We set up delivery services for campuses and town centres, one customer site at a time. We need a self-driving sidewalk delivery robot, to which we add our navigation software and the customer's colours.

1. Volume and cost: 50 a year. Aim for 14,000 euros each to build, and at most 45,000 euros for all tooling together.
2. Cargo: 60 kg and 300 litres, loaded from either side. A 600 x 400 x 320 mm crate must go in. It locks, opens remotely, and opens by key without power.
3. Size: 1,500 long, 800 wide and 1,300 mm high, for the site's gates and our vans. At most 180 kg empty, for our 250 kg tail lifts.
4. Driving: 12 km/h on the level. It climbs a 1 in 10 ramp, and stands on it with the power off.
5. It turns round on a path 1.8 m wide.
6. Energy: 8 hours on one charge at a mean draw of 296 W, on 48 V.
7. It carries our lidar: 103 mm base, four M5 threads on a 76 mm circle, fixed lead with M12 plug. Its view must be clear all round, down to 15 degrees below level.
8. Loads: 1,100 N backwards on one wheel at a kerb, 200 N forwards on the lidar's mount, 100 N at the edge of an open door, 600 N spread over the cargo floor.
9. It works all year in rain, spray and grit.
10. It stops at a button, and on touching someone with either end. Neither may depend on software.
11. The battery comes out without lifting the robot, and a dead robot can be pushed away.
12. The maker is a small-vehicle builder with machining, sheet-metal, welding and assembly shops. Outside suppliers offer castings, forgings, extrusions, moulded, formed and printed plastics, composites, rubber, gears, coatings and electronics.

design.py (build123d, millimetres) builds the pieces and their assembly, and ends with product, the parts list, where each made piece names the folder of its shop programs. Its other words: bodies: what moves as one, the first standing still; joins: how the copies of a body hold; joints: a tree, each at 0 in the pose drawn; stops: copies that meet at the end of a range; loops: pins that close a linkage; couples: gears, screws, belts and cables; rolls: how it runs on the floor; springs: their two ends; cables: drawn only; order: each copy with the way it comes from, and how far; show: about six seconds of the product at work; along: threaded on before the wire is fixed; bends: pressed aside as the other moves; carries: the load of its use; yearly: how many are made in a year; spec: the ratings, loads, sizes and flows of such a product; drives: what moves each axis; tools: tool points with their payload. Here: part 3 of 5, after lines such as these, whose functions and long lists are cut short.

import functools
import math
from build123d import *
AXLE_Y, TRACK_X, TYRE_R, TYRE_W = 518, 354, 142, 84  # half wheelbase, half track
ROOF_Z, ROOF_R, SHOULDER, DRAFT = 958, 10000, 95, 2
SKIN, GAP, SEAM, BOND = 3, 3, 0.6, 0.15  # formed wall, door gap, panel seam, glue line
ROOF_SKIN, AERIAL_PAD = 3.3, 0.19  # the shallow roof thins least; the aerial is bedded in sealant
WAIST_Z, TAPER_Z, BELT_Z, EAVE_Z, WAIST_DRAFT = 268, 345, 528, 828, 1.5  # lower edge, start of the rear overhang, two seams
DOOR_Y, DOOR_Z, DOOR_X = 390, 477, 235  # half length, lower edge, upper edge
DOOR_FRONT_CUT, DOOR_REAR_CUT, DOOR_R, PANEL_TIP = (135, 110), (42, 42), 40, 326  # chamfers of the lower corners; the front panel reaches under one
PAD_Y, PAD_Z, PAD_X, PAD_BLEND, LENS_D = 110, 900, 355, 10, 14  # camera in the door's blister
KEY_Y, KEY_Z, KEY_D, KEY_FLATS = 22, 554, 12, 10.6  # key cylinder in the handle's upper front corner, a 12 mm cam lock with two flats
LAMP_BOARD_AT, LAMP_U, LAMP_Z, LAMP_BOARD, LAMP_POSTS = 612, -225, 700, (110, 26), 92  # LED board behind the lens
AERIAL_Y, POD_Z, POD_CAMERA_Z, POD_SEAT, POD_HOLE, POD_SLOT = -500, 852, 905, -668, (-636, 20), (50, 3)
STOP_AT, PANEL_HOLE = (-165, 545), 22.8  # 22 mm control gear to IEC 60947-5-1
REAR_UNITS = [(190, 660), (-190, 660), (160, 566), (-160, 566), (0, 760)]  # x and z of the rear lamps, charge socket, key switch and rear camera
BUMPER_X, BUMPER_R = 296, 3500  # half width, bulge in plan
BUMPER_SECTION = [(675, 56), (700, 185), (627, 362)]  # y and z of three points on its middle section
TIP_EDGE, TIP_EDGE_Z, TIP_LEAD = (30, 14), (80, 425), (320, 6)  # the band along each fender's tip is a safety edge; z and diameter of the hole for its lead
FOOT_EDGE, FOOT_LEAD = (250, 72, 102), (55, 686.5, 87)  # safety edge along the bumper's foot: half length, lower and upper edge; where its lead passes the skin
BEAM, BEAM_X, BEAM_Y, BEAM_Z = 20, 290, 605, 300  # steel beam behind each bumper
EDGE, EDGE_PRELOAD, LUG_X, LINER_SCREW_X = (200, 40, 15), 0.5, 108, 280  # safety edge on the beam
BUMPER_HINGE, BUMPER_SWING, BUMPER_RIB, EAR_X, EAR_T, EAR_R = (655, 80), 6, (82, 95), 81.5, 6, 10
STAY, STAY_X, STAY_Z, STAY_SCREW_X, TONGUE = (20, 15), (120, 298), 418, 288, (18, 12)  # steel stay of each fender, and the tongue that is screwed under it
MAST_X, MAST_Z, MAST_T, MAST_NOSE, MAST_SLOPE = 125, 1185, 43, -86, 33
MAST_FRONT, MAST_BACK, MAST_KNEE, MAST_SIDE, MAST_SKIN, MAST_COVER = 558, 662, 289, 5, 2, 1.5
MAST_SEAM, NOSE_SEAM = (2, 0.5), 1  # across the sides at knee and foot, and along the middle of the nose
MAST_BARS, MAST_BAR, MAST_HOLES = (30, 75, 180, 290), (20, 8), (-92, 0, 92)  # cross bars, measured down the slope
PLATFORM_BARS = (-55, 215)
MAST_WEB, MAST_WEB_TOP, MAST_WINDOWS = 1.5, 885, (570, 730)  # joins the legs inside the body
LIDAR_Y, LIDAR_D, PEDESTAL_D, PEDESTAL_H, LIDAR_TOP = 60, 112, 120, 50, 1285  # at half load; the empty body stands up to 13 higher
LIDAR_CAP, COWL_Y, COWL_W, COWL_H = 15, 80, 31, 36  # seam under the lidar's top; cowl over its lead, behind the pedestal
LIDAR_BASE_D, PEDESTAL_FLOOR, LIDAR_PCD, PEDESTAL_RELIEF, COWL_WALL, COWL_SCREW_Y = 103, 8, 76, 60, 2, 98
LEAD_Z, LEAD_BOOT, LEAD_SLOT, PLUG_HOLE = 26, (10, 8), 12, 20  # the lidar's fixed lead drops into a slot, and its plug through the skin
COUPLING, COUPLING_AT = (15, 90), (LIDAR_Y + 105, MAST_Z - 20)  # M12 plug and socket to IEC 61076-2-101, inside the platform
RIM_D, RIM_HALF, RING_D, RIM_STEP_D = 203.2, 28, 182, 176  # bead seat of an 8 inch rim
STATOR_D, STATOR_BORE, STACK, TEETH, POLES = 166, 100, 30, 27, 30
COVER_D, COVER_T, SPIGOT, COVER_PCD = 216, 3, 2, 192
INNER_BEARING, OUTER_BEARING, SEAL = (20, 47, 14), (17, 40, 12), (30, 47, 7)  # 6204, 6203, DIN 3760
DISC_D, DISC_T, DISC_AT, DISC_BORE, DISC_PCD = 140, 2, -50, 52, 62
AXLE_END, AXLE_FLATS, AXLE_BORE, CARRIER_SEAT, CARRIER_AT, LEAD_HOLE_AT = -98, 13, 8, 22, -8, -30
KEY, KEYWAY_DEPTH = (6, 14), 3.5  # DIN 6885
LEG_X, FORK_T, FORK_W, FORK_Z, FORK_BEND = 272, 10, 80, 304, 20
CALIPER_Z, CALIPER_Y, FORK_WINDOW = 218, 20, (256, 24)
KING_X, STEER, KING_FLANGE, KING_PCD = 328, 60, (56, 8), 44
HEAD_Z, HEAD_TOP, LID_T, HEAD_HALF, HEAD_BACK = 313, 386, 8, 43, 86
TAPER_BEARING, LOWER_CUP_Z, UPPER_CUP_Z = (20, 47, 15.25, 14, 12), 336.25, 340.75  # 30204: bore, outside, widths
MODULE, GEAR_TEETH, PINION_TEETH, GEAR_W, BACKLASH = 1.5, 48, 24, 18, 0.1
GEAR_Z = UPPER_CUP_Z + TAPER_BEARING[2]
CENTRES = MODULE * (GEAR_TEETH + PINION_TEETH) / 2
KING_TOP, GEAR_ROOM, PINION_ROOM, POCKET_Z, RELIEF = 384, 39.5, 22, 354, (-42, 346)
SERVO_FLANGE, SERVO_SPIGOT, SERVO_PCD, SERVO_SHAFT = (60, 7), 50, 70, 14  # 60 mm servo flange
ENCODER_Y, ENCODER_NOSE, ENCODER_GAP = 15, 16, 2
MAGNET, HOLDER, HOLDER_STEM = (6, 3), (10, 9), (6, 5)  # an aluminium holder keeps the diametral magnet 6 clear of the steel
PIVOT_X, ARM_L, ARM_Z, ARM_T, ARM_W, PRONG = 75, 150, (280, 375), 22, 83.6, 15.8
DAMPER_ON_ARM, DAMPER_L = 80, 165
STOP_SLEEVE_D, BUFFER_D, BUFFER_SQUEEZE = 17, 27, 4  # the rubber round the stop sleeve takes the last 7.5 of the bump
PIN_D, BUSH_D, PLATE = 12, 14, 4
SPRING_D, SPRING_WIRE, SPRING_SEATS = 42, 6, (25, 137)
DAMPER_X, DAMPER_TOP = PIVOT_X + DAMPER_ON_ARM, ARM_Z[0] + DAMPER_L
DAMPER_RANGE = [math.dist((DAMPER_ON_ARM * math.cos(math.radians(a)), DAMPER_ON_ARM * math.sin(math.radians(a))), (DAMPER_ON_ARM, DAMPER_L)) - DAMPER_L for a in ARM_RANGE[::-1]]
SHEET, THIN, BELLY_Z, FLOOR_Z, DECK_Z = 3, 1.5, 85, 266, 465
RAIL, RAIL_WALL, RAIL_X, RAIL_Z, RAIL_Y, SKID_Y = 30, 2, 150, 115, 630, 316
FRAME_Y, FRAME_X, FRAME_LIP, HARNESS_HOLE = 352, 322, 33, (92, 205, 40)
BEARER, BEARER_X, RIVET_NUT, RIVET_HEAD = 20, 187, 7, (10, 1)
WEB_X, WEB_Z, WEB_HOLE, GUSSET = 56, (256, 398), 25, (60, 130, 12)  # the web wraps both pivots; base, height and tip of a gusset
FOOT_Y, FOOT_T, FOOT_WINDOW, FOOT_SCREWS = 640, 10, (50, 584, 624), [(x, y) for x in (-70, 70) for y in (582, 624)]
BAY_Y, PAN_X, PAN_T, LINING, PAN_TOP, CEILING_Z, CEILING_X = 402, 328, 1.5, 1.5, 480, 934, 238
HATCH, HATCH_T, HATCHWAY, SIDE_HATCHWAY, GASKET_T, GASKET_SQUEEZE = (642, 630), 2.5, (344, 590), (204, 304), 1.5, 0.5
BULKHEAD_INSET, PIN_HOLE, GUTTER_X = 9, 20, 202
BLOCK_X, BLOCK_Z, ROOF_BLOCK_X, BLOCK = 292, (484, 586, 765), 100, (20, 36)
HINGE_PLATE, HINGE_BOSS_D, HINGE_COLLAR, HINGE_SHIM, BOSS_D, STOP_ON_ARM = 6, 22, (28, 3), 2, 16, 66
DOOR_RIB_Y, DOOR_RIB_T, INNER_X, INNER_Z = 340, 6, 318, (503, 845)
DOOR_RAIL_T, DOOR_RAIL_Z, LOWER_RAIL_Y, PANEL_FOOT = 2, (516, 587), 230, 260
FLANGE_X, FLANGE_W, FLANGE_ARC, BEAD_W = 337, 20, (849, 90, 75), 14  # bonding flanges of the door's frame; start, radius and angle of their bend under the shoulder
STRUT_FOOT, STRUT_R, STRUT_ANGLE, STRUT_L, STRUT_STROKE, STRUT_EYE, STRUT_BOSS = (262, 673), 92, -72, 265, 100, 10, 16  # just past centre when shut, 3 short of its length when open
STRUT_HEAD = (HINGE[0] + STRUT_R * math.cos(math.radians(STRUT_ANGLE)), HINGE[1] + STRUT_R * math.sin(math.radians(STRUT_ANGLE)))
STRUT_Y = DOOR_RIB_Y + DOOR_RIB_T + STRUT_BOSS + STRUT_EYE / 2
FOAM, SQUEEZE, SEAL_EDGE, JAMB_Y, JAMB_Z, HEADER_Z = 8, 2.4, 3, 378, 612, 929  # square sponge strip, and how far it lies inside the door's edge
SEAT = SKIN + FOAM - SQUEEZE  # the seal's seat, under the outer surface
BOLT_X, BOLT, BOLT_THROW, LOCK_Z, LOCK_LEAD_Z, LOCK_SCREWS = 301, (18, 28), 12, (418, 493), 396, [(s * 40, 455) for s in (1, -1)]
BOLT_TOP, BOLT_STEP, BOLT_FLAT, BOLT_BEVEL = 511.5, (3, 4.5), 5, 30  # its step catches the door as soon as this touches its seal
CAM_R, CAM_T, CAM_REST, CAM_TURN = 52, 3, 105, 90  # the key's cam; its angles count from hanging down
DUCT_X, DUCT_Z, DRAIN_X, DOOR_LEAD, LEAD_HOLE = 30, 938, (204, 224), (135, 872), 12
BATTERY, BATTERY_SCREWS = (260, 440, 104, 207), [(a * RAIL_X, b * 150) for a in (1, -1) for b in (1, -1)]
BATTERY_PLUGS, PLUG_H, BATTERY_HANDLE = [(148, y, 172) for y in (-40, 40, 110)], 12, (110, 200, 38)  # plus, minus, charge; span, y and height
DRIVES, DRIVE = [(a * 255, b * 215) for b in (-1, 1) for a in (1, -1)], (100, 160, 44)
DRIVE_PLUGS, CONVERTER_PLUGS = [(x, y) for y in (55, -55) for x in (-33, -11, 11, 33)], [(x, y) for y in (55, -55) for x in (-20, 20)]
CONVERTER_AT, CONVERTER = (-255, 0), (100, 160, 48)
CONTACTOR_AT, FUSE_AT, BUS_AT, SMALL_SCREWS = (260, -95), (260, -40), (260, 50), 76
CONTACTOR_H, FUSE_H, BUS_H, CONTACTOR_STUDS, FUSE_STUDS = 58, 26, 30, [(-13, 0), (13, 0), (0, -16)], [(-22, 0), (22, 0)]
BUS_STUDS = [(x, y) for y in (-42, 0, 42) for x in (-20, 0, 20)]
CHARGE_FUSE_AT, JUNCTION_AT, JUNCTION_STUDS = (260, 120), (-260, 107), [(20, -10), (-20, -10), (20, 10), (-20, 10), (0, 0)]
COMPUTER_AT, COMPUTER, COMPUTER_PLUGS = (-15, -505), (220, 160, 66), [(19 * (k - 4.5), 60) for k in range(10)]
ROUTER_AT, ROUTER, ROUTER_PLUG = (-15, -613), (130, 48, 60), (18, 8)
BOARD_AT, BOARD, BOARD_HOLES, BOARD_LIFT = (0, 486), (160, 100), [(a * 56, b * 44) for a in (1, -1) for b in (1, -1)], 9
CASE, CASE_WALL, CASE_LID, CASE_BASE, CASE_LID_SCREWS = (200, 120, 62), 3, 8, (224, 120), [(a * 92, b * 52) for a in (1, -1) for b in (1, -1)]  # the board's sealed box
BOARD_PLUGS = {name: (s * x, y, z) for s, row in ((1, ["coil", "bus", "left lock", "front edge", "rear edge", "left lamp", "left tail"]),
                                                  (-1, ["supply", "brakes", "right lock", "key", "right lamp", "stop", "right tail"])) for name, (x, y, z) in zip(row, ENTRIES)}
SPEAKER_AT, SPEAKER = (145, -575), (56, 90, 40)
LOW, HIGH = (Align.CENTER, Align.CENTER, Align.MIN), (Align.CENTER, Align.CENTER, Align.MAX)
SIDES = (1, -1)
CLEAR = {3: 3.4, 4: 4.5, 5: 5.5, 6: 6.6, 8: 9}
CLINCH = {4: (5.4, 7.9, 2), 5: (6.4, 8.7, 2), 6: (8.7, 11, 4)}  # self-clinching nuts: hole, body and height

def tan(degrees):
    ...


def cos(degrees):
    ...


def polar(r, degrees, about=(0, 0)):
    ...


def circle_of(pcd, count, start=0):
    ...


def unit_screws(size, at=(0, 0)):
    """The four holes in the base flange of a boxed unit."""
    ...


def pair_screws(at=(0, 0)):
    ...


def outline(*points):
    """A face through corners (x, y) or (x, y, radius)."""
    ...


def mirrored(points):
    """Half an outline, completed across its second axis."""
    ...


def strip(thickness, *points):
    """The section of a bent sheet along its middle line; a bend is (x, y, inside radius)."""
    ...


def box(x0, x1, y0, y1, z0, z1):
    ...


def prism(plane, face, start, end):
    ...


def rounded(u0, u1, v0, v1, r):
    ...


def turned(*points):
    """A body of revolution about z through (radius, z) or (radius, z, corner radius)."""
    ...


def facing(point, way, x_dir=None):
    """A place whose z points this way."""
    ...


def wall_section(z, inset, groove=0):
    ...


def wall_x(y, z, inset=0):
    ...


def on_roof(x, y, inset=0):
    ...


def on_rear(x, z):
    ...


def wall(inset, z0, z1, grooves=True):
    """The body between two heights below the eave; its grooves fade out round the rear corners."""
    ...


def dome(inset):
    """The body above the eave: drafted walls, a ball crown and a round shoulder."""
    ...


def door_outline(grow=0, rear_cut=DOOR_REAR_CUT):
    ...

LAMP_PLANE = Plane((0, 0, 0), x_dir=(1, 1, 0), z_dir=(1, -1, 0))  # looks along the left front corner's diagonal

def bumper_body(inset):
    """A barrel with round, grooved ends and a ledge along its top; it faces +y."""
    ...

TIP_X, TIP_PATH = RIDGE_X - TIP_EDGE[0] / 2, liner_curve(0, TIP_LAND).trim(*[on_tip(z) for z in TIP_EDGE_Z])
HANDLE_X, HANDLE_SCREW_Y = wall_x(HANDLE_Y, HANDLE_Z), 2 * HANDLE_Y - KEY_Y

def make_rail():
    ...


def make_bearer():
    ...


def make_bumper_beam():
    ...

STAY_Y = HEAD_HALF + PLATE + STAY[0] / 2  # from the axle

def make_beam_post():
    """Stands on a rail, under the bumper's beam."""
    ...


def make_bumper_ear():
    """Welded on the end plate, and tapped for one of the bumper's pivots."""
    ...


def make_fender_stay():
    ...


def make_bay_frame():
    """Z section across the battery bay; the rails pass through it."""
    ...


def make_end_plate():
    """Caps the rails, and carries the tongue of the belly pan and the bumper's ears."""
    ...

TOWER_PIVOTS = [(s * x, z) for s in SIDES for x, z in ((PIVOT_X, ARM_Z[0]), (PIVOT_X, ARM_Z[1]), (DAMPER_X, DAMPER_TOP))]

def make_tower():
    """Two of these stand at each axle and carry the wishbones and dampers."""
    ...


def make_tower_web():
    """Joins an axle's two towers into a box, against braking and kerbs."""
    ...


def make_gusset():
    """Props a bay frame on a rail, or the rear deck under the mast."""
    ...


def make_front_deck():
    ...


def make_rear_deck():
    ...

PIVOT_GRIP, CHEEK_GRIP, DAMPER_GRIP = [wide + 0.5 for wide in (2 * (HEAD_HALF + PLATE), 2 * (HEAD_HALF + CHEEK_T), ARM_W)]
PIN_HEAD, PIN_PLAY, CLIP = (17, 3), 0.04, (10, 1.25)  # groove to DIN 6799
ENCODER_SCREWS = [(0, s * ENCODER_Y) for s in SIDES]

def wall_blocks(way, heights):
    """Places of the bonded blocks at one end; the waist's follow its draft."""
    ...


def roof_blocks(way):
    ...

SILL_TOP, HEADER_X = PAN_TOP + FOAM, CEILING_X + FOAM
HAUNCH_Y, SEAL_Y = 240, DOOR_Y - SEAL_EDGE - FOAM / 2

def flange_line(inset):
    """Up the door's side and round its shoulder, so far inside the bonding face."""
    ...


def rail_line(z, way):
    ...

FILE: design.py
def door_rail(half, z, way):
    """Two of these angles box the panel to the skin, below and above the handle."""
    with BuildPart() as rail:
        with BuildSketch(Plane.XZ):
            add(strip(DOOR_RAIL_T, *rail_line(z, way)))
        extrude(amount=half, both=True)
    return rail.part


def make_lower_door_rail():
    return door_rail(LOWER_RAIL_Y, DOOR_RAIL_Z[0], -1)


def make_upper_door_rail():
    return door_rail(DOOR_RIB_Y, DOOR_RAIL_Z[1], 1)


RIB_FLANGE_Y = DOOR_RIB_Y + DOOR_RIB_T - FLANGE_W / 2


def bead(band):
    """Elastic adhesive, 3 to 8 thick, between flanges and skin: it takes up their errors, and the 1 mm that the skin grows each way in the sun."""
    _, corner, end = flange_line(0)
    with BuildPart() as glue:
        add([wall(SKIN, DOOR_Z, EAVE_Z), dome(SKIN)])
        add(prism(Plane.YZ, band, end[0] + 3, 400), mode=Mode.INTERSECT)
        add(prism(Plane.XZ, outline((end[0], 0), (corner[0], 0), corner, end), -400, 400), mode=Mode.SUBTRACT)
    return glue.part


def make_upper_bead():
    outer, inner, z = RIB_FLANGE_Y + BEAD_W / 2 - 3, RIB_FLANGE_Y - BEAD_W / 2 - 3, DOOR_RAIL_Z[1] + 4
    return bead(outline(*mirrored([(inner + 3, z + BEAD_W), (inner + 3, ROOF_Z), (outer + 3, ROOF_Z), (outer + 3, z + FLANGE_W), (outer, z)])))


def make_lower_bead():
    z = DOOR_RAIL_Z[0] - 4
    return bead(outline(*mirrored([(LOWER_RAIL_Y - 3, z - BEAD_W), (LOWER_RAIL_Y - 3, z)])))


# ================================================================ Mast: aluminium, welded, with a screwed cover
MAST_UNDER = MAST_Z - MAST_T
MAST_TOP = [(MAST_BACK, MAST_Z - (MAST_BACK - MAST_KNEE) * tan(MAST_SLOPE)), (MAST_KNEE, MAST_Z), (MAST_NOSE, MAST_Z)]
MAST_BELOW = [(MAST_FRONT, MAST_UNDER - (MAST_FRONT - MAST_KNEE + 8) * tan(MAST_SLOPE)), (MAST_KNEE - 8, MAST_UNDER), (MAST_NOSE, MAST_UNDER)]

MAST_RADII, FOOT_TOP = (70, 130, 45, 80), DECK_Z + SHEET + FOOT_T  # the third bend ends above the roof's opening
SEAM_ENDS = [((y0, z0), (y1 + (y1 - y0) / 3, z1 + (z1 - z0) / 3)) for (y0, z0), (y1, z1) in zip(MAST_TOP[:2], MAST_BELOW)]  # from each outer corner through the inner one


def bar_places():
    """The cross bars' lower faces; z points into the mast."""
    y, z = MAST_BELOW[1]
    slope = [Pos(0, y, z) * Rot(-MAST_SLOPE, 0, 0) * Pos(0, along, MAST_COVER) for along in MAST_BARS]
    return [*slope, *[Pos(0, y, MAST_UNDER + MAST_COVER) for y in PLATFORM_BARS]]


def cover_screws():
    """Three across at the knee and under the platform, and a row down each edge."""
    return [bar * Pos(x, 0, -MAST_COVER) * Rot(180, 0, 0) for k, bar in enumerate(bar_places()) for x in MAST_HOLES if x or k not in (1, 2, 3)]


def mast_side_face():
    with BuildSketch() as face:
        add(outline((FOOT_Y - 4, FOOT_TOP), (FOOT_Y - 4, 850, 30), (MAST_BACK, 885, 20), (*MAST_TOP[0], MAST_RADII[0]), (*MAST_TOP[1], MAST_RADII[1]), (*MAST_TOP[2], 5), (*MAST_BELOW[2], 3),
                    (*MAST_BELOW[1], MAST_RADII[3]), (*MAST_BELOW[0], MAST_RADII[2]), (MAST_FRONT, 850, 30), (MAST_FRONT + 8, 820, 30), (MAST_FRONT + 8, FOOT_TOP)))
        with Locations(*[((MAST_FRONT + FOOT_Y + 4) / 2, z) for z in MAST_WINDOWS]):
            SlotOverall(140, 36, rotation=90, mode=Mode.SUBTRACT)
    return face.face()


def make_mast_side():
    with BuildPart() as side:
        with BuildSketch(Plane.YZ):
            add(mast_side_face())
        extrude(amount=MAST_SIDE / 2, both=True)
        for s in SIDES:
            with BuildSketch(Plane.YZ.offset(s * MAST_SIDE / 2)):
                add([strip(MAST_SEAM[0], *ends) for ends in SEAM_ENDS])
            extrude(amount=MAST_SEAM[1], both=True, mode=Mode.SUBTRACT)
    return side.part


def make_mast_web():
    """Braces the two legs sideways, from the foot to where the skin begins."""
    with BuildPart() as web:
        with BuildSketch(Plane.XZ):
            add(outline(*mirrored([(MAST_X - MAST_SIDE, FOOT_TOP), (MAST_X - MAST_SIDE, MAST_WEB_TOP)])))
            with Locations(*[(0, z + 30) for z in MAST_WINDOWS]):
                Circle(55, mode=Mode.SUBTRACT)
        extrude(amount=-MAST_WEB)
    return web.part


def shifted(points, by):
    """The mast's three corners, moved into it by half a sheet."""
    (y0, z0), (y1, z1), (y2, z2) = points
    return [(y0 - by, z0 - by * tan((90 - MAST_SLOPE) / 2)), (y1 - by * tan(MAST_SLOPE / 2), z1 - by), (y2 + abs(by), z2 - by)]


def skin_line():
    back, knee, nose = shifted(MAST_TOP, MAST_SKIN / 2)
    return [(back[0], 890), (*back, MAST_RADII[0] - MAST_SKIN), (*knee, MAST_RADII[1] - MAST_SKIN), (*nose, 3), (nose[0], MAST_Z - (MAST_T - NOSE_SEAM) / 2)]


def cover_line():
    front, knee, nose = shifted(MAST_BELOW, -MAST_COVER / 2)
    return [(front[0], 925), (*front, MAST_RADII[2]), (*knee, MAST_RADII[3]), (*nose, MAST_COVER), (nose[0], MAST_UNDER + (MAST_T - NOSE_SEAM) / 2)]


def make_mast_skin():
    with BuildPart() as skin:
        with BuildSketch(Plane.YZ):
            add(strip(MAST_SKIN, *skin_line()))
        extrude(amount=MAST_X - MAST_SIDE, both=True)
        with Locations((0, LIDAR_Y, MAST_Z)):
            for places, d in (([(0, COWL_Y)], PLUG_HOLE), ([(0, COWL_SCREW_Y)], CLEAR[3]), (circle_of(LIDAR_PCD, 4, 45), CLEAR[5])):
                with Locations(*places):
                    Hole(d / 2, MAST_SKIN)
    return skin.part


def make_mast_cover():
    with BuildPart() as cover:
        with BuildSketch(Plane.YZ):
            add(strip(MAST_COVER, *cover_line()))
        extrude(amount=MAST_X - MAST_SIDE - 0.5, both=True)
        with Locations(*cover_screws()):
            Hole(CLEAR[4] / 2, MAST_COVER + 1)
    return cover.part


def make_mast_bar():
    with BuildPart() as bar:
        Box(2 * (MAST_X - MAST_SIDE), *MAST_BAR, align=LOW)
        with Locations(*[(x, 0) for x in MAST_HOLES]):
            Hole(2)
    return bar.part


def make_mast_foot():
    with BuildPart() as foot:
        with BuildSketch():
            add(outline(*mirrored([(MAST_X, MAST_FRONT + 2, 2), (MAST_X, FOOT_Y, 2)])))
            add(rounded(-FOOT_WINDOW[0], *FOOT_WINDOW, 10), mode=Mode.SUBTRACT)
            with Locations(*FOOT_SCREWS):
                Circle(CLEAR[6] / 2, mode=Mode.SUBTRACT)
        extrude(amount=FOOT_T)
    return foot.part


PEDESTAL_PROFILE = [(PEDESTAL_RELIEF / 2, 0), (PEDESTAL_D / 2, 0), (PEDESTAL_D / 2, PEDESTAL_H - 1), (PEDESTAL_D / 2 - 1, PEDESTAL_H), (LIDAR_BASE_D / 2 + 0.8, PEDESTAL_H),
                    (LIDAR_BASE_D / 2 + 0.2, PEDESTAL_H - 0.6), (LIDAR_BASE_D / 2 + 0.2, PEDESTAL_FLOOR), (PEDESTAL_RELIEF / 2, PEDESTAL_FLOOR)]


def make_pedestal():
    """A cup for the lidar, slotted from its rim to its floor: the lead comes down with the lidar, and rain runs out."""
    with BuildPart() as pedestal:
        with BuildSketch(Plane.XZ):
            Polygon(*PEDESTAL_PROFILE, align=None)
        revolve(axis=Axis.Z)
        with Locations(*circle_of(LIDAR_PCD, 4, 45)):
            Hole(CLEAR[5] / 2)
        add(box(-LEAD_SLOT / 2, LEAD_SLOT / 2, 0, PEDESTAL_D, PEDESTAL_FLOOR, PEDESTAL_H), mode=Mode.SUBTRACT)
    return pedestal.part


def make_cable_cowl():
    """Slides on from behind, over the lidar's lead and its grommet. Its tongue shuts the pedestal's slot, and a screw from inside the platform holds its tail."""
    roof, tongue = COWL_H - COWL_WALL, LEAD_SLOT / 2 - 0.3
    with BuildPart() as cowl:
        with BuildSketch():
            SlotCenterPoint((0, COWL_Y - 15), (0, COWL_Y), COWL_W)
        extrude(amount=COWL_H)
        fillet(cowl.faces().sort_by(Axis.Z)[-1].edges(), 3)
        with Locations((0, COWL_SCREW_Y)):
            Cylinder(4, 14, align=LOW)
            Cylinder(1.25, 12, align=LOW, mode=Mode.SUBTRACT)
        with BuildSketch():
            SlotCenterPoint((0, COWL_Y - 15), (0, COWL_Y), COWL_W - 2 * COWL_WALL)
        extrude(amount=roof, mode=Mode.SUBTRACT)
        Cylinder(PEDESTAL_D / 2 + 0.3, 2 * PEDESTAL_H, mode=Mode.SUBTRACT)
        add(box(-tongue, tongue, LIDAR_BASE_D / 2 + 1, PEDESTAL_D / 2 + 1, roof, COWL_H))
        add(box(-tongue, tongue, LIDAR_BASE_D / 2 + 1, PEDESTAL_D / 2, roof, PEDESTAL_H - 1))
    return cowl.part


# ================================================================ Circuit boards.
def make_control_board():
    with BuildPart() as board:
        with BuildSketch():
            Rectangle(*BOARD)
            with Locations(*BOARD_HOLES):
                Circle(1.6, mode=Mode.SUBTRACT)
        extrude(amount=1.6)
    return board.part


def make_lamp_board():
    with BuildPart() as board:
        with BuildSketch():
            Rectangle(*LAMP_BOARD)
            with GridLocations(LAMP_POSTS, 0, 2, 1):
                Circle(1.6, mode=Mode.SUBTRACT)
        extrude(amount=1.6)
    return board.part


# ================================================================ Bought parts
def ring(bore, outside, z0, z1):
    return turned((bore / 2, z0), (outside / 2, z0), (outside / 2, z1), (bore / 2, z1))


def cap_screw(d, length):
    """ISO 4762"""
    head, key = {3: (5.5, 2.5), 4: (7, 3), 5: (8.5, 4), 6: (10, 5)}[d]
    with BuildPart() as screw:
        Cylinder(d / 2, length, align=HIGH)
        Cylinder(head / 2, d, align=LOW)
        with BuildSketch(Plane.XY.offset(d)):
            RegularPolygon(key / 2, 6, major_radius=False)
        extrude(amount=-0.55 * d, mode=Mode.SUBTRACT)
    return screw.part


def button_screw(d, length):
    """ISO 7380"""
    head, high, key = {4: (7.6, 2.2, 2.5), 5: (9.5, 2.75, 3), 6: (10.5, 3.3, 4)}[d]
    with BuildPart() as screw:
        add(turned((0, -length), (d / 2, -length), (d / 2, 0), (head / 2, 0), (head / 2, 0.25 * high), (0.3 * head, high), (0, high)))
        with BuildSketch(Plane.XY.offset(high)):
            RegularPolygon(key / 2, 6, major_radius=False)
        extrude(amount=-0.6 * high, mode=Mode.SUBTRACT)
    return screw.part


def tapping_screw(d, length):
    with BuildPart() as screw:
        add(turned((0, -length), (0.1 * d, -length), (d / 2, 0.8 * d - length), (d / 2, 0), (0.95 * d, 0), (0.95 * d, 0.48 * d), (0.62 * d, 0.83 * d), (0, 0.83 * d)))
        with Locations((0, 0, 0.83 * d)):
            for turn in (0, 90):
                Box(d, 0.2 * d, d, rotation=(0, 0, turn), mode=Mode.SUBTRACT)
    return screw.part


def shoulder_screw(d, length, thread, thread_length, head):
    """ISO 7379; the shoulder seats on z = 0."""
    with BuildPart() as screw:
        add(turned((0, -thread_length), (thread / 2, -thread_length), (thread / 2, 0), (d / 2, 0), (d / 2, length), (head[0] / 2, length), (head[0] / 2, length + head[1]), (0, length + head[1])))
        with BuildSketch(Plane.XY.offset(length + head[1])):
            RegularPolygon(d / 4, 6, major_radius=False)
        extrude(amount=-0.6 * head[1], mode=Mode.SUBTRACT)
    return screw.part


def hex_nut(d, flats, high):
    with BuildPart() as nut:
        with BuildSketch():
            RegularPolygon(flats / 2, 6, major_radius=False)
            Circle(d / 2, mode=Mode.SUBTRACT)
        extrude(amount=high)
    return nut.part


def clinch_nut(d):
    hole, body, high = CLINCH[d]
    with BuildPart() as nut:
        add(turned((d / 2, -0.9), (hole / 2, -0.9), (hole / 2, 0), (body / 2, 0), (body / 2, high), (d / 2, high)))
    return nut.part


def flanged_bush(bore, outside, length, flange):
    with BuildPart() as bush:
        add(turned((bore / 2, 1), (flange / 2, 1), (flange / 2, 0), (outside / 2, 0), (outside / 2, 1 - length), (bore / 2, 1 - length)))
    return bush.part


def parallel_key(width, length):
    with BuildPart() as key:
        with BuildSketch():
            SlotOverall(length, width)
        extrude(amount=width)
    return key.part


def bearing_ring(size, outer):
    bore, outside, width = size
    split_d = bore + 0.32 * (outside - bore)
    return ring(split_d + 0.2, outside, 0, width) if outer else ring(bore, split_d, 0, width)


def make_washer():
    with BuildPart() as washer:
        add(ring(17, 30, 0, 3))
    return washer.part


def make_e_clip():
    with BuildPart() as clip:
        with BuildSketch():
            Circle(10)
            Circle(CLIP[0] / 2, mode=Mode.SUBTRACT)
            Polygon((0, -4.2), (4, -4.2), (11, -6), (11, 6), (4, 4.2), (0, 4.2), align=None, mode=Mode.SUBTRACT)
        extrude(amount=1.2)
    return clip.part


def make_dowel(d=4, length=14):
    with BuildPart() as dowel:
        Cylinder(d / 2, length, align=LOW)
    return dowel.part


def make_shaft_seal():
    r, outside = SEAL[0] / 2, SEAL[1] / 2
    with BuildPart() as seal:
        add(turned((r + 1.5, 0), (outside, 0), (outside, SEAL[2]), (outside - 2.2, SEAL[2]), (outside - 2.2, 2), (r + 2.4, 2), (r + 2.4, 6.6), (r + 1.6, 6.6), (r, 5), (r + 1.4, 2)))
    return seal.part


def make_bearing_cup():
    _, outside, _, _, width = TAPER_BEARING
    with BuildPart() as cup:
        add(turned((18.2, 0), (outside / 2 - 1, 0), (outside / 2, 1), (outside / 2, width), (21, width)))
    return cup.part


def make_bearing_cone():
    """Inner ring with its set of rollers."""
    bore, _, total, width, _ = TAPER_BEARING
    with BuildPart() as cone:
        add(turned((bore / 2, total - width), (13.5, total - width), (18.7, 2.4), (20.85, 11.6), (16.5, 13), (16.5, total), (bore / 2 + 1, total), (bore / 2, total - 1)))
    return cone.part


def make_tyre():
    half, seat, wall_r = TYRE_W / 2, RIM_D / 2, COVER_D / 2 + 0.5
    with BuildPart() as tyre:
        add(turned((seat, -RIM_HALF), (wall_r, -RIM_HALF), (wall_r, -half + 3), (wall_r + 2, -half), (TYRE_R, -half, 30), (TYRE_R, half, 30), (wall_r + 2, half), (wall_r, half - 3), (wall_r, RIM_HALF), (seat, RIM_HALF)))
        for s in SIDES:
            add(ring(2 * TYRE_R - 6, 2 * TYRE_R + 2, s * 9 - 1.5, s * 9 + 1.5), mode=Mode.SUBTRACT)
        sipes = [prism(Plane.XZ, outline((TYRE_R - 2, s * 14), (TYRE_R + 2, s * 14), (TYRE_R + 2, s * half), (TYRE_R - 17, s * half), (TYRE_R - 9, s * 29)), -1.2, 1.2) for s in SIDES]
        add([Rot(0, 0, 12 * k + 6 * side) * sipe for k in range(30) for side, sipe in enumerate(sipes)], mode=Mode.SUBTRACT)
    return tyre.part


TOOTH = (STATOR_BORE / 2 + 8, STATOR_D / 2 - 3, 8)  # root radius, shoe radius, width


def make_stator_core():
    root, shoe, width = TOOTH
    tooth = [(root, -width / 2), (shoe, -width / 2), (shoe, -8), (STATOR_D / 2 - 0.4, -8), (STATOR_D / 2, 0), (STATOR_D / 2 - 0.4, 8), (shoe, 8), (shoe, width / 2), (root, width / 2)]
    with BuildPart() as core:
        with BuildSketch():
            Polygon(*[polar(math.hypot(x, y), math.degrees(math.atan2(y, x)) + 360 * k / TEETH) for k in range(TEETH) for x, y in tooth], align=None)
            Circle(STATOR_BORE / 2, mode=Mode.SUBTRACT)
        extrude(amount=STACK / 2, both=True)
    return core.part


def make_winding():
    """A coil on each tooth, joined by the ring of phase wires."""
    root, shoe, width = TOOTH
    with BuildPart() as coil:
        loft([Plane.YZ.offset(r) * outline(*[(a * w, b * (STACK / 2 + 6), 4) for a, b in ((1, 1), (-1, 1), (-1, -1), (1, -1))]) for r, w in ((root + 1, 6.3), (shoe - 1, 8.5))])
        Box(STATOR_D + 10, width + 0.1, STACK + 0.1, mode=Mode.SUBTRACT)
    with BuildPart() as winding:
        add([Rot(0, 0, 360 * k / TEETH) * coil.part for k in range(TEETH)])
        add(ring(2 * root - 4, 2 * root + 5, -STACK / 2 - 4, -STACK / 2 - 1))
    return winding.part


def make_hall_board():
    with BuildPart() as board:
        with BuildSketch(Plane.XY.offset(-STACK / 2 - 6.05)):
            SlotArc(Edge.make_circle(72, start_angle=68, end_angle=112), 16)
        extrude(amount=-1.6)
    return board.part


def make_magnet_ring():
    with BuildPart() as rotor:
        add(ring(STATOR_D + 7, RING_D - 0.06, -STACK / 2 - 1, STACK / 2 + 1))
        with PolarLocations(STATOR_D / 2 + 2.3, POLES):
            Box(3.2, 15, STACK)
    return rotor.part


def make_caliper():
    """In the fork's coordinates; its motor releases a spring, and so does the lever that hangs behind the tyre. A switch opens as the lever leaves its rest."""
    x0, disc = LEG_X + FORK_T - KING_X, TRACK_X - KING_X + DISC_AT - DISC_T / 2
    with BuildPart() as caliper:
        add(prism(Plane.YZ, outline(*mirrored([(22, TYRE_R + 50, 6), (30, CALIPER_Z - 4, 6), (30, CALIPER_Z + 18, 10)])), x0, x0 + 29))
        with Locations(facing((x0 + 15, 28, CALIPER_Z + 5), (0, 1, 0))):
            Cylinder(13, 42, align=LOW)
        add(prism(Plane.XZ, rounded(x0 + 6, x0 + 16, TYRE_R - 32, CALIPER_Z + 11, 4), -74, -70))
        add(box(x0 + 6, x0 + 16, 52, 70, CALIPER_Z - 22, CALIPER_Z))
        with Locations(facing((disc, 0, TYRE_R), (1, 0, 0))):
            Cylinder(DISC_D / 2 + 1.5, DISC_T + 0.6, mode=Mode.SUBTRACT)
        add(box(disc - 1.3, disc + 1.3, -80, 80, TYRE_R, TYRE_R + DISC_D / 2 + 1), mode=Mode.SUBTRACT)
        with Locations(*[facing((x0, s * CALIPER_Y, CALIPER_Z), (-1, 0, 0)) for s in SIDES]):
            Hole(3, 14)
    return caliper.part


SERVO_L, SERVO_REACH = 152, HEAD_TOP + LID_T - GEAR_Z


def make_servo_case():
    """Gearbox, motor, and a spring-applied brake that holds the steering through a stop."""
    with BuildPart() as case:
        with BuildSketch():
            RectangleRounded(SERVO_FLANGE[0], SERVO_FLANGE[0], 4)
            with Locations(*circle_of(SERVO_PCD, 4, 45)):
                Circle(CLEAR[5] / 2, mode=Mode.SUBTRACT)
        extrude(amount=SERVO_FLANGE[1])
        add(turned((0, -3), (SERVO_SPIGOT / 2 - 0.5, -3), (SERVO_SPIGOT / 2 - 0.02, -2.5), (SERVO_SPIGOT / 2 - 0.02, 1), (28, 1), (28, 58), (26, 58), (26, 62), (28.5, 62), (28.5, SERVO_L - 22), (27, SERVO_L - 22), (27, SERVO_L, 3), (0, SERVO_L)))
        with Locations(facing((-26, 0, SERVO_L - 11), (-1, 0, 0))):
            Cylinder(7, 14, align=LOW)  # M12 socket
        with Locations((0, 0, -3)):
            Cylinder(8.55, 23, align=LOW, mode=Mode.SUBTRACT)
    return case.part


def make_servo_shaft():
    """With its key, which points along +x."""
    with BuildPart() as shaft:
        add(turned((0, -SERVO_REACH), (SERVO_SHAFT / 2 - 0.5, -SERVO_REACH), (SERVO_SHAFT / 2, 0.5 - SERVO_REACH), (SERVO_SHAFT / 2, GEAR_W - SERVO_REACH), (8.5, GEAR_W - SERVO_REACH), (8.5, 19.9), (0, 19.9)))
        with BuildSketch(Plane.YZ.offset(4)):
            with Locations((0, GEAR_W / 2 - SERVO_REACH)):
                SlotOverall(16, 4.98, rotation=90)
        extrude(amount=5)
    return shaft.part


def make_encoder():
    """Its pilot is a ring, in which the magnet turns under the sensing face."""
    with BuildPart() as encoder:
        with BuildSketch():
            SlotCenterToCenter(2 * ENCODER_Y, 12, rotation=90)
            with Locations(*ENCODER_SCREWS):
                Circle(CLEAR[3] / 2, mode=Mode.SUBTRACT)
        extrude(amount=3)
        Cylinder(11, 10, align=LOW)
        Cylinder(ENCODER_NOSE / 2 - 0.05, 3, align=HIGH)
        with Locations((0, 0, KING_TOP + HOLDER[1] + ENCODER_GAP - HEAD_TOP - LID_T)):
            Cylinder(HOLDER[0] / 2 + 1, LID_T, align=HIGH, mode=Mode.SUBTRACT)
    return encoder.part


DAMPER_TUBE, PISTON_Z = 68, 100  # the tube's lower end and the piston, over the lower eye


def damper_eye(width):
    with BuildPart() as eye:
        Cylinder(11, 24, rotation=(90, 0, 0))
        Cylinder(8.5, width, rotation=(90, 0, 0))
    return eye.part


def make_damper_body():
    floor = PISTON_Z - DAMPER_RANGE[1]
    with BuildPart() as body:
        add(turned((5.05, DAMPER_TUBE), (14, DAMPER_TUBE), (14, SPRING_SEATS[1]), (22, SPRING_SEATS[1]), (22, SPRING_SEATS[1] + 5), (9, SPRING_SEATS[1] + 10), (9, DAMPER_L), (0, DAMPER_L),
                   (0, SPRING_SEATS[1] - 5), (11, SPRING_SEATS[1] - 5), (11, floor), (5.05, floor)))
        with Locations((0, 0, DAMPER_L)):
            add(damper_eye(2 * HEAD_HALF - 0.4))
            Cylinder(PIN_D / 2 + 0.01, 100, rotation=(90, 0, 0), mode=Mode.SUBTRACT)
    return body.part


def make_damper_rod():
    """Its steel stop sleeve meets the tube, and the piston the rod guide."""
    bump = DAMPER_TUBE + DAMPER_RANGE[0]
    with BuildPart() as rod:
        add(turned((0, 0), (9, 0), (9, SPRING_SEATS[0] - 9), (22, SPRING_SEATS[0] - 4), (22, SPRING_SEATS[0]), (STOP_SLEEVE_D / 2, SPRING_SEATS[0]), (STOP_SLEEVE_D / 2, bump), (5, bump),
                   (5, PISTON_Z), (10.95, PISTON_Z), (10.95, PISTON_Z + 8), (0, PISTON_Z + 8)))
        add(damper_eye(ARM_W - 2 * PRONG - 0.4))
        Cylinder(PIN_D / 2 + 0.01, 100, rotation=(90, 0, 0), mode=Mode.SUBTRACT)
    return rod.part


def make_bump_rubber():
    with BuildPart() as rubber:
        add(ring(STOP_SLEEVE_D, BUFFER_D, SPRING_SEATS[0], DAMPER_TUBE + DAMPER_RANGE[0] + BUFFER_SQUEEZE))
    return rubber.part


STRUT_SHUT = math.dist(STRUT_HEAD, STRUT_FOOT)


def strut_eye():
    with BuildPart() as eye:
        Cylinder(6, STRUT_EYE - 0.3, rotation=(90, 0, 0))
        Box(7, 7, 17, align=LOW)
        Cylinder(3.05, STRUT_EYE, rotation=(90, 0, 0), mode=Mode.SUBTRACT)
    return eye.part


def make_strut_tube():
    """Drawn pushed in, with the rod's eye at the origin."""
    mouth = STRUT_SHUT - 146
    with BuildPart() as tube:
        add(turned((3.05, mouth), (7.5, mouth), (7.5, STRUT_SHUT - 16), (0, STRUT_SHUT - 16), (0, STRUT_SHUT - 19), (6, STRUT_SHUT - 19), (6, mouth + 14), (3.05, mouth + 14)))
        add(Pos(0, 0, STRUT_SHUT) * Rot(180, 0, 0) * strut_eye())
    return tube.part


def make_strut_rod():
    piston = STRUT_SHUT - 132 + STRUT_L - STRUT_SHUT
    with BuildPart() as rod:
        add(strut_eye())
        add(turned((0, 16), (3, 16), (3, piston), (5.95, piston), (5.95, piston + 8), (0, piston + 8)))
    return rod.part


def make_lock_case():
    with BuildPart() as case:
        add(box(BOLT_X - 12, PAN_X - PAN_T, -32, 32, *LOCK_Z))
        fillet(case.edges().filter_by(Axis.X), 4)
        with BuildSketch(Plane.YZ.offset(PAN_X - PAN_T)):
            SlotCenterPoint((0, LOCK_SCREWS[0][1]), LOCK_SCREWS[0], 18)
            with Locations(*LOCK_SCREWS):
                Circle(CLEAR[4] / 2, mode=Mode.SUBTRACT)
        extrude(amount=-3)
        with Locations((BOLT_X, 0, LOCK_Z[1])):
            Box(BOLT[0] + 0.2, BOLT[1] + 0.2, 6, align=HIGH, mode=Mode.SUBTRACT)
        with Locations((BOLT_X, 0, LOCK_Z[1] - 6)):
            Box(BOLT[0] + 0.2, BOLT[1] + 4.2, 30 + BOLT_THROW, align=HIGH, mode=Mode.SUBTRACT)
    return case.part


def make_lock_bolt():
    """A slam latch: the strike rides up its bevel. A door that only falls shut is caught by the upper step, one that is pressed home by the lower."""
    x0, x1, flat = BOLT_X - BOLT[0] / 2, BOLT_X + BOLT[0] / 2, BOLT_X - BOLT[0] / 2 + BOLT_STEP[0]
    with BuildPart() as bolt:
        with BuildSketch(Plane.XZ):
            add(outline((x0, LOCK_Z[1] - 6), (x1, LOCK_Z[1] - 6), (x1, BOLT_TOP - (x1 - flat - BOLT_FLAT) * tan(BOLT_BEVEL)), (flat + BOLT_FLAT, BOLT_TOP), (flat, BOLT_TOP),
                        (flat, BOLT_TOP - BOLT_STEP[1]), (x0, BOLT_TOP - BOLT_STEP[1])))
        extrude(amount=BOLT[1] / 2, both=True)
        with Locations((BOLT_X, 0, LOCK_Z[1] - 6)):
            Box(BOLT[0], BOLT[1] + 4, 30, align=HIGH)
    return bolt.part


KEY_X, CAM_X = HANDLE_X + 1, BOLT_X - BOLT[0] / 2 + BOLT_STEP[0]  # the seat of the cylinder's head, and the cam's inner face
CAM_AT, BARREL_END = CAM_X - KEY_X, CAM_X + CAM_T + 0.2 - KEY_X


def stop_sector(half, inside, outside):
    """At the cylinder's inner end, a lug of the plug turns in a notch of the barrel."""
    return Pos(0, 0, BARREL_END) * Rot(0, 0, -half) * Solid.revolve(Plane.XZ * outline((inside, 0), (outside, 0), (outside, 3), (inside, 3)), 2 * half, Axis.Z)


def make_key_cylinder():
    with BuildPart() as barrel:
        add(turned((4.05, BARREL_END), (KEY_D / 2, BARREL_END), (KEY_D / 2, 0), (7.5, 0), (7.5, 1), (6.5, 2), (5.05, 2), (5.05, 0), (4.05, 0)))
        add([box(-KEY_D, KEY_D, s * KEY_FLATS / 2, s * KEY_D, BARREL_END, 0) for s in SIDES], mode=Mode.SUBTRACT)
        add(stop_sector(CAM_TURN / 2 + 15, 3, 7), mode=Mode.SUBTRACT)
    return barrel.part


def make_key_plug():
    with BuildPart() as plug_:
        add(turned((0, CAM_AT - 6), (2.5, CAM_AT - 6), (2.5, CAM_AT + CAM_T), (4, CAM_AT + CAM_T), (4, 0.05), (5, 0.05), (5, 2), (0, 2)))
        add(box(-2.75, 2.75, -2.75, 2.75, CAM_AT + 0.2, CAM_AT + CAM_T))
        add(Pos(0, 0, -0.1) * stop_sector(15, 3, 5.3))
        with Locations((0, 0, 2)):
            Box(7, 1.6, 30, mode=Mode.SUBTRACT)
    return plug_.part


def make_door_seal():
    """A closed frame, drawn at its free height; it follows the grooves in the door."""
    with BuildPart() as band:
        add(prism(Plane.YZ, door_outline(-SEAL_EDGE, DOOR_FRONT_CUT), CEILING_X, 400))
        add(prism(Plane.YZ, door_outline(-SEAL_EDGE - FOAM, DOOR_FRONT_CUT), HEADER_X, 400), mode=Mode.SUBTRACT)
    with BuildPart() as seal:
        add([wall(SKIN - SQUEEZE, DOOR_Z, EAVE_Z), dome(SKIN - SQUEEZE)])
        add(band.part, mode=Mode.INTERSECT)
        extrude(wall_section(EAVE_Z, SEAT), EAVE_Z, dir=(0, 0, -1), mode=Mode.SUBTRACT)
        add(dome(SEAT), mode=Mode.SUBTRACT)
    return seal.part


def grommet(hole, bore, flange, high, panel):
    """The panel reaches down from z = 0."""
    r, low = flange / 2, -panel - high
    with BuildPart() as part:
        add(turned((r, high, 0.4 * high), (r, 0), (hole / 2, 0), (hole / 2, -panel), (r, -panel), (r, low, 0.4 * high), (bore / 2, low), (bore / 2, high)))
    return part.part


def membrane_grommet(pierced):
    """Pushed in from one side; a lead is threaded through its membrane."""
    r = LEAD_HOLE / 2
    with BuildPart() as part:
        add(turned((pierced / 2, 2), (r + 2, 2, 0.8), (r + 2, 0), (r, 0), (r, -PAN_T), (r + 0.8, -PAN_T), (r + 0.8, -PAN_T - 1), (r - 0.5, -PAN_T - 2.5), (r - 2, -PAN_T - 2.5), (r - 2, 1.2), (pierced / 2, 1.2)))
    return part.part


def make_blanking_plug():
    r = PIN_HOLE / 2
    with BuildPart() as part:
        add(turned((0, 1.5), (r + 1.5, 1.5, 0.8), (r + 1.5, 0), (r, 0), (r, -PAN_T), (r + 0.8, -PAN_T), (r + 0.8, -PAN_T - 1), (r - 0.5, -PAN_T - 2.5), (r - 2, -PAN_T - 2.5), (r - 2, 0), (0, 0)))
    return part.part


def make_hinge_shim():
    with BuildPart() as shim:
        add(ring(8.1, 14, 0, HINGE_SHIM))
    return shim.part


def make_safety_edge():
    long, high, wide = EDGE
    with BuildPart() as edge:
        with BuildSketch(Plane.YZ):
            add(outline((0, -wide / 2), (high, -wide / 2, 6), (high, wide / 2, 6), (0, wide / 2)))
        extrude(amount=long / 2, both=True)
    return edge.part


def make_tip_edge():
    """Drawn bent, as it lies on a liner's land."""
    wide, high = TIP_EDGE
    with BuildPart() as edge:
        with BuildSketch(Plane(TIP_PATH @ 0, x_dir=(-1, 0, 0), z_dir=-(TIP_PATH % 0))):
            add(outline(*mirrored([(wide / 2, 0), (wide / 2, high, 8)])))
        sweep(path=TIP_PATH)
    return edge.part


def make_foot_edge():
    """Drawn bent, as it lies along the bumper's foot."""
    arc, (half, low, high) = Edge.make_three_point_arc(*[(0, y, z) for y, z in BUMPER_SECTION]), FOOT_EDGE
    with BuildPart() as edge:
        with BuildSketch(Plane.YZ):
            with Locations(Location((arc.arc_center.Y, arc.arc_center.Z), 180)):
                Circle(arc.radius + TIP_EDGE[1])
        revolve(axis=Axis((0, BUMPER_SECTION[1][0] - BUMPER_R, 0), (0, 0, 1)))
        add(box(-half, half, 600, 750, low, high), mode=Mode.INTERSECT)
        add(bumper_body(0), mode=Mode.SUBTRACT)
    return edge.part


def make_lidar_coupling():
    """Plug and socket screwed together, in their clip."""
    (d, long), (y, z) = COUPLING, COUPLING_AT
    with BuildPart() as coupling:
        with Locations(facing((0, y, z), (0, 1, 0))):
            add(turned((0, 0), (4, 0), (d / 2 - 1, 14), (d / 2 - 1, 34), (d / 2, 34), (d / 2, long - 34), (d / 2 - 1, long - 34), (d / 2 - 1, long - 14), (4, long), (0, long)))
        add(box(-9, 9, y + 16, y + 32, z - 4, MAST_Z - MAST_SKIN))
    return coupling.part


def make_cable_seal():
    """Grips the hub cable where it leaves the axle."""
    with BuildPart() as seal:
        add(turned((2.75, -3), (5.5, -3), (5.5, 0), (AXLE_BORE / 2, 0), (AXLE_BORE / 2, 10), (2.75, 10)))
    return seal.part


def make_rivet_nut():
    """Its neck has swelled to fill the hole."""
    r, (head, high) = RIVET_NUT / 2, RIVET_HEAD
    with BuildPart() as nut:
        add(turned((2.8, high), (head / 2, high), (head / 2, 0), (r, 0), (r, -12), (2.5, -12), (2.5, -6.5), (2.8, -6.5)))
    return nut.part


def boxed_unit(size, fins=0, sockets=()):
    """A sealed case on a base flange, with keyed sockets on its top."""
    w, d, h = size
    with BuildPart() as unit:
        with BuildSketch():
            RectangleRounded(w, d, 4)
            with Locations(*unit_screws(size)):
                Circle(CLEAR[4] / 2, mode=Mode.SUBTRACT)
        extrude(amount=3)
        with BuildSketch():
            RectangleRounded(w - 24 * (w > d), d - 24 * (w <= d), 4)
        extrude(amount=h)
        if fins:
            with Locations((0, 0, h)):
                with GridLocations((w - 40) / fins, 0, fins, 1):
                    Box((w - 40) / fins - 3, d, 8, align=HIGH, mode=Mode.SUBTRACT)
        for at in sockets:
            with Locations((*at, h)):
                Cylinder(7, 2 * PLUG_H)
    return unit.part


def make_motor_drive():
    return boxed_unit(DRIVE, 6, DRIVE_PLUGS)


def make_converter():
    return boxed_unit(CONVERTER, 6, CONVERTER_PLUGS)


def make_computer():
    return boxed_unit(COMPUTER, 18, COMPUTER_PLUGS)


def make_router():
    with BuildPart() as router:
        add(boxed_unit(ROUTER, 0, [ROUTER_PLUG]))
        with Locations(*[(x, 0, ROUTER[2]) for x in (-36, 0, 36)]):
            Cylinder(5, 130, align=LOW)  # 4G and Wi-Fi aerials
    return router.part


def make_speaker():
    with BuildPart() as speaker:
        add(boxed_unit(SPEAKER))
        Cone(24, 10, 8, align=LOW, mode=Mode.SUBTRACT)
    return speaker.part


def stud_unit(body, high, studs):
    """A switchgear part on a strap, with its terminals on top."""
    with BuildPart() as unit:
        with BuildSketch():
            SlotCenterToCenter(SMALL_SCREWS, 16)
            with Locations(*pair_screws()):
                Circle(CLEAR[4] / 2, mode=Mode.SUBTRACT)
        extrude(amount=3)
        with BuildSketch():
            RectangleRounded(*body)
        extrude(amount=high)
        with Locations(*[(*at, high) for at in studs]):
            Cylinder(5, PLUG_H, align=LOW)
    return unit.part


def make_contactor():
    return stud_unit((52, 52, 25), CONTACTOR_H, CONTACTOR_STUDS)


def make_fuse_holder():
    return stud_unit((64, 28, 3), FUSE_H, FUSE_STUDS)


def make_charge_fuse():
    return stud_unit((64, 24, 3), FUSE_H, FUSE_STUDS)


def make_brake_junction():
    return stud_unit((64, 40, 3), BUS_H, JUNCTION_STUDS)

def make_distribution_box():
    return stud_unit((64, 110, 3), BUS_H, BUS_STUDS)


def make_battery():
    w, length, z0, z1 = BATTERY
    top = RAIL_Z + RAIL / 2 + RIVET_HEAD[1]
    with BuildPart() as battery:
        add(box(-w / 2, w / 2, -length / 2, length / 2, z0, z1))
        fillet(battery.edges().filter_by(Axis.Z), 10)
        with BuildSketch(Plane.XY.offset(top)):
            RectangleRounded(2 * RAIL_X + 26, length - 100, 8)
            with Locations(*BATTERY_SCREWS):
                Circle(CLEAR[5] / 2, mode=Mode.SUBTRACT)
        extrude(amount=4)
        with Locations(*[facing(at, (1, 0, 0)) for at in BATTERY_PLUGS]):
            Cylinder(11, 36, align=HIGH)
        span, y, high = BATTERY_HANDLE
        for s in SIDES:
            add(prism(Plane.XZ, strip(8, *mirrored([(span / 2, z1), (span / 2, z1 + high - 4, 6)])), s * y - 7, s * y + 7))
    return battery.part


def make_board_box():
    """Seven membrane entries at each end seal round the cables."""
    w, d, h = CASE
    with BuildPart() as case:
        with BuildSketch():
            RectangleRounded(*CASE_BASE, 4)
            with Locations(*unit_screws(CASE_BASE)):
                Circle(CLEAR[4] / 2, mode=Mode.SUBTRACT)
        extrude(amount=CASE_WALL)
        with BuildSketch(Plane.XY.offset(CASE_WALL)):
            RectangleRounded(w, d, 6)
            RectangleRounded(w - 2 * CASE_WALL, d - 2 * CASE_WALL, 3, mode=Mode.SUBTRACT)
            with Locations(*CASE_LID_SCREWS):
                Circle(6)
        extrude(amount=h - CASE_WALL)
        with Locations(*BOARD_HOLES):
            Cylinder(4, BOARD_LIFT, align=LOW)
        for places, z, size in ((CASE_LID_SCREWS, h, 4), (BOARD_HOLES, BOARD_LIFT, 3)):
            with Locations(*[(*at, z) for at in places]):
                Hole(size / 2, 2 * size)
        with Locations(*[facing((math.copysign(w / 2, x), y, z), (x, 0, 0)) for x, y, z in BOARD_PLUGS.values()]):
            Cylinder(6.5, 3, align=LOW)
            Cylinder(3.25, 4 * CASE_WALL, mode=Mode.SUBTRACT)
    return case.part


def make_box_lid():
    with BuildPart() as lid:
        with BuildSketch():
            RectangleRounded(*CASE[:2], 6)
        extrude(amount=CASE_LID)
        with BuildSketch():
            RectangleRounded(CASE[0] - 28, CASE[1] - 2 * CASE_WALL, 3)
        extrude(amount=CASE_LID - CASE_WALL, mode=Mode.SUBTRACT)
        with Locations(*[(*at, CASE_LID) for at in CASE_LID_SCREWS]):
            Hole(CLEAR[4] / 2)
    return lid.part


def panel_unit(head, behind):
    """22 mm control gear: the head's profile over the panel, and the length behind it."""
    with BuildPart() as unit:
        add(turned((0, -behind), (9.5, -behind), (9.5, -16), (11, -16), (11, 0), *head))
    return unit.part


def make_stop_button():
    return panel_unit([(20, 0), (20, 2), (17, 3), (17, 4), (22, 4), (22, 9, 3), (0, 11)], 48)


def make_rear_lamp():
    return panel_unit([(22, 0), (22, 8, 6), (0, 10)], 30)


def make_charge_socket():
    return panel_unit([(17, 0), (17, 3), (14, 3), (14, 12, 2), (0, 12)], 32)


def make_rear_camera():
    return panel_unit([(14, 0), (14, 3), (LENS_D / 2, 4), (4, 6), (0, 6.4)], 24)


def make_key_switch():
    with BuildPart() as switch:
        add(panel_unit([(15, 0), (15, 3), (12, 8), (0, 8)], 32))
        with Locations((0, 0, 8)):
            Box(9, 2, 10, mode=Mode.SUBTRACT)
    return switch.part


def make_aerial():
    with BuildPart() as aerial:
        add(turned((0, -20), (6, -20), (6, 0), (32, 0), (32, 5), (36, 6), (36, 15, 5), (0, 16)))
    return aerial.part


def make_camera():
    """Its seating face lies on z = 0."""
    with BuildPart() as camera:
        Box(20, 20, 12, align=HIGH)
        add(turned((0, 0), (LENS_D / 2 - 0.1, 0), (LENS_D / 2 - 0.1, 4), (4, 5), (0, 5.4)))
    return camera.part


def make_front_camera():
    with BuildPart() as camera:
        Box(20, 20, 12, align=HIGH)
        add(turned((0, 0), (LENS_D / 2 - 0.1, 0), (LENS_D / 2 - 0.1, 10), (4, 11), (0, 11.4)))
    return camera.part


def make_lidar_base():
    with BuildPart() as base:
        Cylinder(LIDAR_BASE_D / 2, LIDAR_RIM, align=LOW)
        with Locations(facing((0, LIDAR_BASE_D / 2 + LEAD_BOOT[1], LEAD_Z - PEDESTAL_FLOOR), (0, 1, 0))):
            Cylinder(LEAD_BOOT[0] / 2, 2 * LEAD_BOOT[1], align=HIGH)  # the boot of its lead
        with Locations((0, 0, LIDAR_RIM)):
            Hole(15.05, 25)
        with Locations(*[facing((*at, 0), (0, 0, -1)) for at in circle_of(LIDAR_PCD, 4, 45)]):
            Hole(2.5, 12)
    return base.part


LIDAR_RIM, LIDAR_H = PEDESTAL_H - PEDESTAL_FLOOR + 0.5, LIDAR_TOP - MAST_Z - PEDESTAL_FLOOR


def make_lidar_cover():
    """The still, sealed case with its all-round window and its cap."""
    r, seam, inside = LIDAR_D / 2, LIDAR_H - LIDAR_CAP, LIDAR_BASE_D / 2 - 2
    with BuildPart() as cover:
        add(turned((inside, LIDAR_RIM), (r, LIDAR_RIM), (r, seam - 0.4), (r - 0.5, seam), (r, seam + 0.4), (r, LIDAR_H, 2), (0, LIDAR_H), (0, LIDAR_H - 3), (inside, LIDAR_H - 3)))
    return cover.part


def make_lidar_head():
    """The optics, which spin inside the case."""
    z0, r = LIDAR_RIM + 0.2, LIDAR_BASE_D / 2 - 5
    with BuildPart() as head:
        add(turned((0, z0 - 25), (15, z0 - 25), (15, z0), (r, z0), (r, LIDAR_H - 4), (0, LIDAR_H - 4)))
        add(box(r - 6, r, -30, 30, z0 + 5, LIDAR_H - LIDAR_CAP), mode=Mode.SUBTRACT)  # lenses
    return head.part


# ================================================================ Places
HALF_TURNS, FLIP = [Rot(0, 0, 0), Rot(0, 0, 180)], Rot(180, 0, 0)
CORNERS = {f"{end} {side}": Pos(0, y, 0) * turn for end, y in (("front", -AXLE_Y), ("rear", AXLE_Y)) for side, turn in zip(("left", "right"), HALF_TURNS)}
DOORS = dict(zip(("left", "right"), HALF_TURNS))
HEAD, HUB, LID_TOP = Pos(KING_X, 0, 0), Pos(TRACK_X, 0, TYRE_R) * Rot(0, 90, 0), HEAD_TOP + LID_T
PIVOTS = [*TOWER_PIVOTS[:3], *[(PIVOT_X + ARM_L, z) for z in ARM_Z]]  # three in the towers, two in the cheeks
INBOARD = dict(zip(CORNERS, (1, -1, -1, 1)))  # along a corner's own y, the way to the cargo box: the pins' heads and the servo's socket face it
PINS = [(corner * Pos(x, 0, z) * Rot(0, 0, 90 - 90 * INBOARD[name]) * facing((0, (grip - 0.5) / 2, 0), (0, 1, 0)), grip) for name, corner in CORNERS.items()
        for (x, z), grip in zip([*PIVOTS, (DAMPER_X, ARM_Z[0])], [*[PIVOT_GRIP] * 3, *[CHEEK_GRIP] * 2, DAMPER_GRIP])]
PINION = Pos(-CENTRES, 0, 0) * Rot(0, 0, 180 / PINION_TEETH)
STRUT_WAY = (STRUT_HEAD[0] - STRUT_FOOT[0], 0, STRUT_HEAD[1] - STRUT_FOOT[1])
BLOCKS = [place for way in (-1, 1) for place in [*wall_blocks(way, BLOCK_Z), *roof_blocks(way)]]
LAMP_BOARDS = [turn * LAMP_PLANE.location * Pos(s * LAMP_U, LAMP_Z, LAMP_BOARD_AT - 1.6) for s, turn in ((1, Rot(0, 0, 0)), (-1, Rot(0, 0, -90)))]
PANEL_UNITS = [*[on_rear(*at) for at in REAR_UNITS], on_roof(*STOP_AT)]
STAYS = [Pos(0, way * (AXLE_Y + STAY_Y), 0) * turn for way in (-1, 1) for turn in HALF_TURNS]
AERIAL = on_roof(0, AERIAL_Y, -BOND - SKIN - AERIAL_PAD)
HAUNCH_X = [wall_x(y, BELT_Z, SEAT + PAN_T / 2) for y in (BAY_Y, HAUNCH_Y)]
HAUNCHES = [facing((HAUNCH_X[0], s * BAY_Y, 0), way.cross(Vector(0, 0, 1)), way) for s in SIDES for way in [Vector(HAUNCH_X[1] - HAUNCH_X[0], s * (HAUNCH_Y - BAY_Y), 0)]]
FRONT_TOP, DECK_TOP, LIDAR = DECK_Z + THIN, DECK_Z + SHEET, Pos(0, LIDAR_Y, MAST_Z + PEDESTAL_FLOOR)
HATCH_Z = FLOOR_Z + PAN_T + GASKET_T - GASKET_SQUEEZE


def both(*places):
    """On the left and, turned half round, on the right; likewise at the rear and the front."""
    return [turn * place for turn in HALF_TURNS for place in places]


def corners(*places):
    return [corner * place for corner in CORNERS.values() for place in places]


def heads(*places):
    return corners(*[HEAD * place for place in places])


def hubs(*places):
    return corners(*[HUB * place for place in places])


def level(z):
    return Pos(0, 0, z)


def from_above(points, z):
    return [Pos(*at, z) for at in points]


def from_below(points, z):
    return [Pos(*at, z) * FLIP for at in points]


def across(points, y, way=1):
    """At (x, z) on both sides of y = 0, facing outward; way = -1 faces inward."""
    return [facing((x, s * y, z), (0, s * way, 0)) for s in SIDES for x, z in points]


def keys(angle):
    """At both key cylinders, facing outward; x points so many degrees forward from hanging down."""
    return [facing((s * KEY_X, KEY_Y, KEY_Z), (s, 0, 0), (0, -cos(90 - angle), -cos(angle))) for s in SIDES]


if __name__ == "__main__":
    struts = both(*[facing((STRUT_FOOT[0], s * STRUT_Y, STRUT_FOOT[1]), STRUT_WAY, Vector(0, 1, 0).cross(Vector(STRUT_WAY))) for s in SIDES])
    leads, strut_ends = [(s * DOOR_LEAD[0], DOOR_LEAD[1]) for s in SIDES], [across([STRUT_FOOT], STRUT_Y + STRUT_EYE / 2, -1), across([STRUT_HEAD], STRUT_Y - STRUT_EYE / 2)]
    dampers = corners(Pos(DAMPER_X, 0, ARM_Z[0]))
    m4x8, m4x12, m5x8, tapping = button_screw(4, 8), button_screw(4, 12), button_screw(5, 8), tapping_screw(4.2, 16)
    key, seal, bush = parallel_key(*KEY), make_shaft_seal(), flanged_bush(PIN_D, BUSH_D, 9, 20)
    assembly = Compound(children=[
        *[Pos(s * RAIL_X, 0, RAIL_Z) for s in SIDES] * make_rail(),  # Rail
        *[Pos(s * BEARER_X, 0, FLOOR_Z - BEARER / 2) for s in SIDES] * make_bearer(),  # Bearer
        *HALF_TURNS * make_bay_frame(),  # Bay frame
        *HALF_TURNS * make_end_plate(),  # End plate
        *[Pos(0, y + s * (HEAD_HALF + PLATE / 2), 0) for y in (-AXLE_Y, AXLE_Y) for s in SIDES] * make_tower(),  # Tower
        *corners(level(0)) * make_tower_web(),  # Tower web
        *[*both(*[Pos(s * RAIL_X, FRAME_Y + THIN, RAIL_Z + RAIL / 2) for s in SIDES]), *[Pos(s * WEB_X, AXLE_Y + HEAD_HALF + PLATE, DECK_Z) * Rot(0, 180, 0) for s in SIDES]] * make_gusset(),  # Gusset
        *both(Pos(0, BEAM_Y, BEAM_Z)) * make_bumper_beam(),  # Bumper beam
        *both(*[Pos(s * RAIL_X, BEAM_Y, RAIL_Z + RAIL / 2) for s in SIDES]) * make_beam_post(),  # Beam post
        *both(*[Pos(s * (EAR_X - EAR_T / 2), 0, 0) for s in SIDES]) * make_bumper_ear(),  # Bumper ear
        *[stay * level(STAY_Z + STAY[1] / 2) for stay in STAYS] * make_fender_stay(),  # Fender stay
        Location() * make_front_deck(),  # Front deck-1
        Location() * make_rear_deck(),  # Rear deck-1
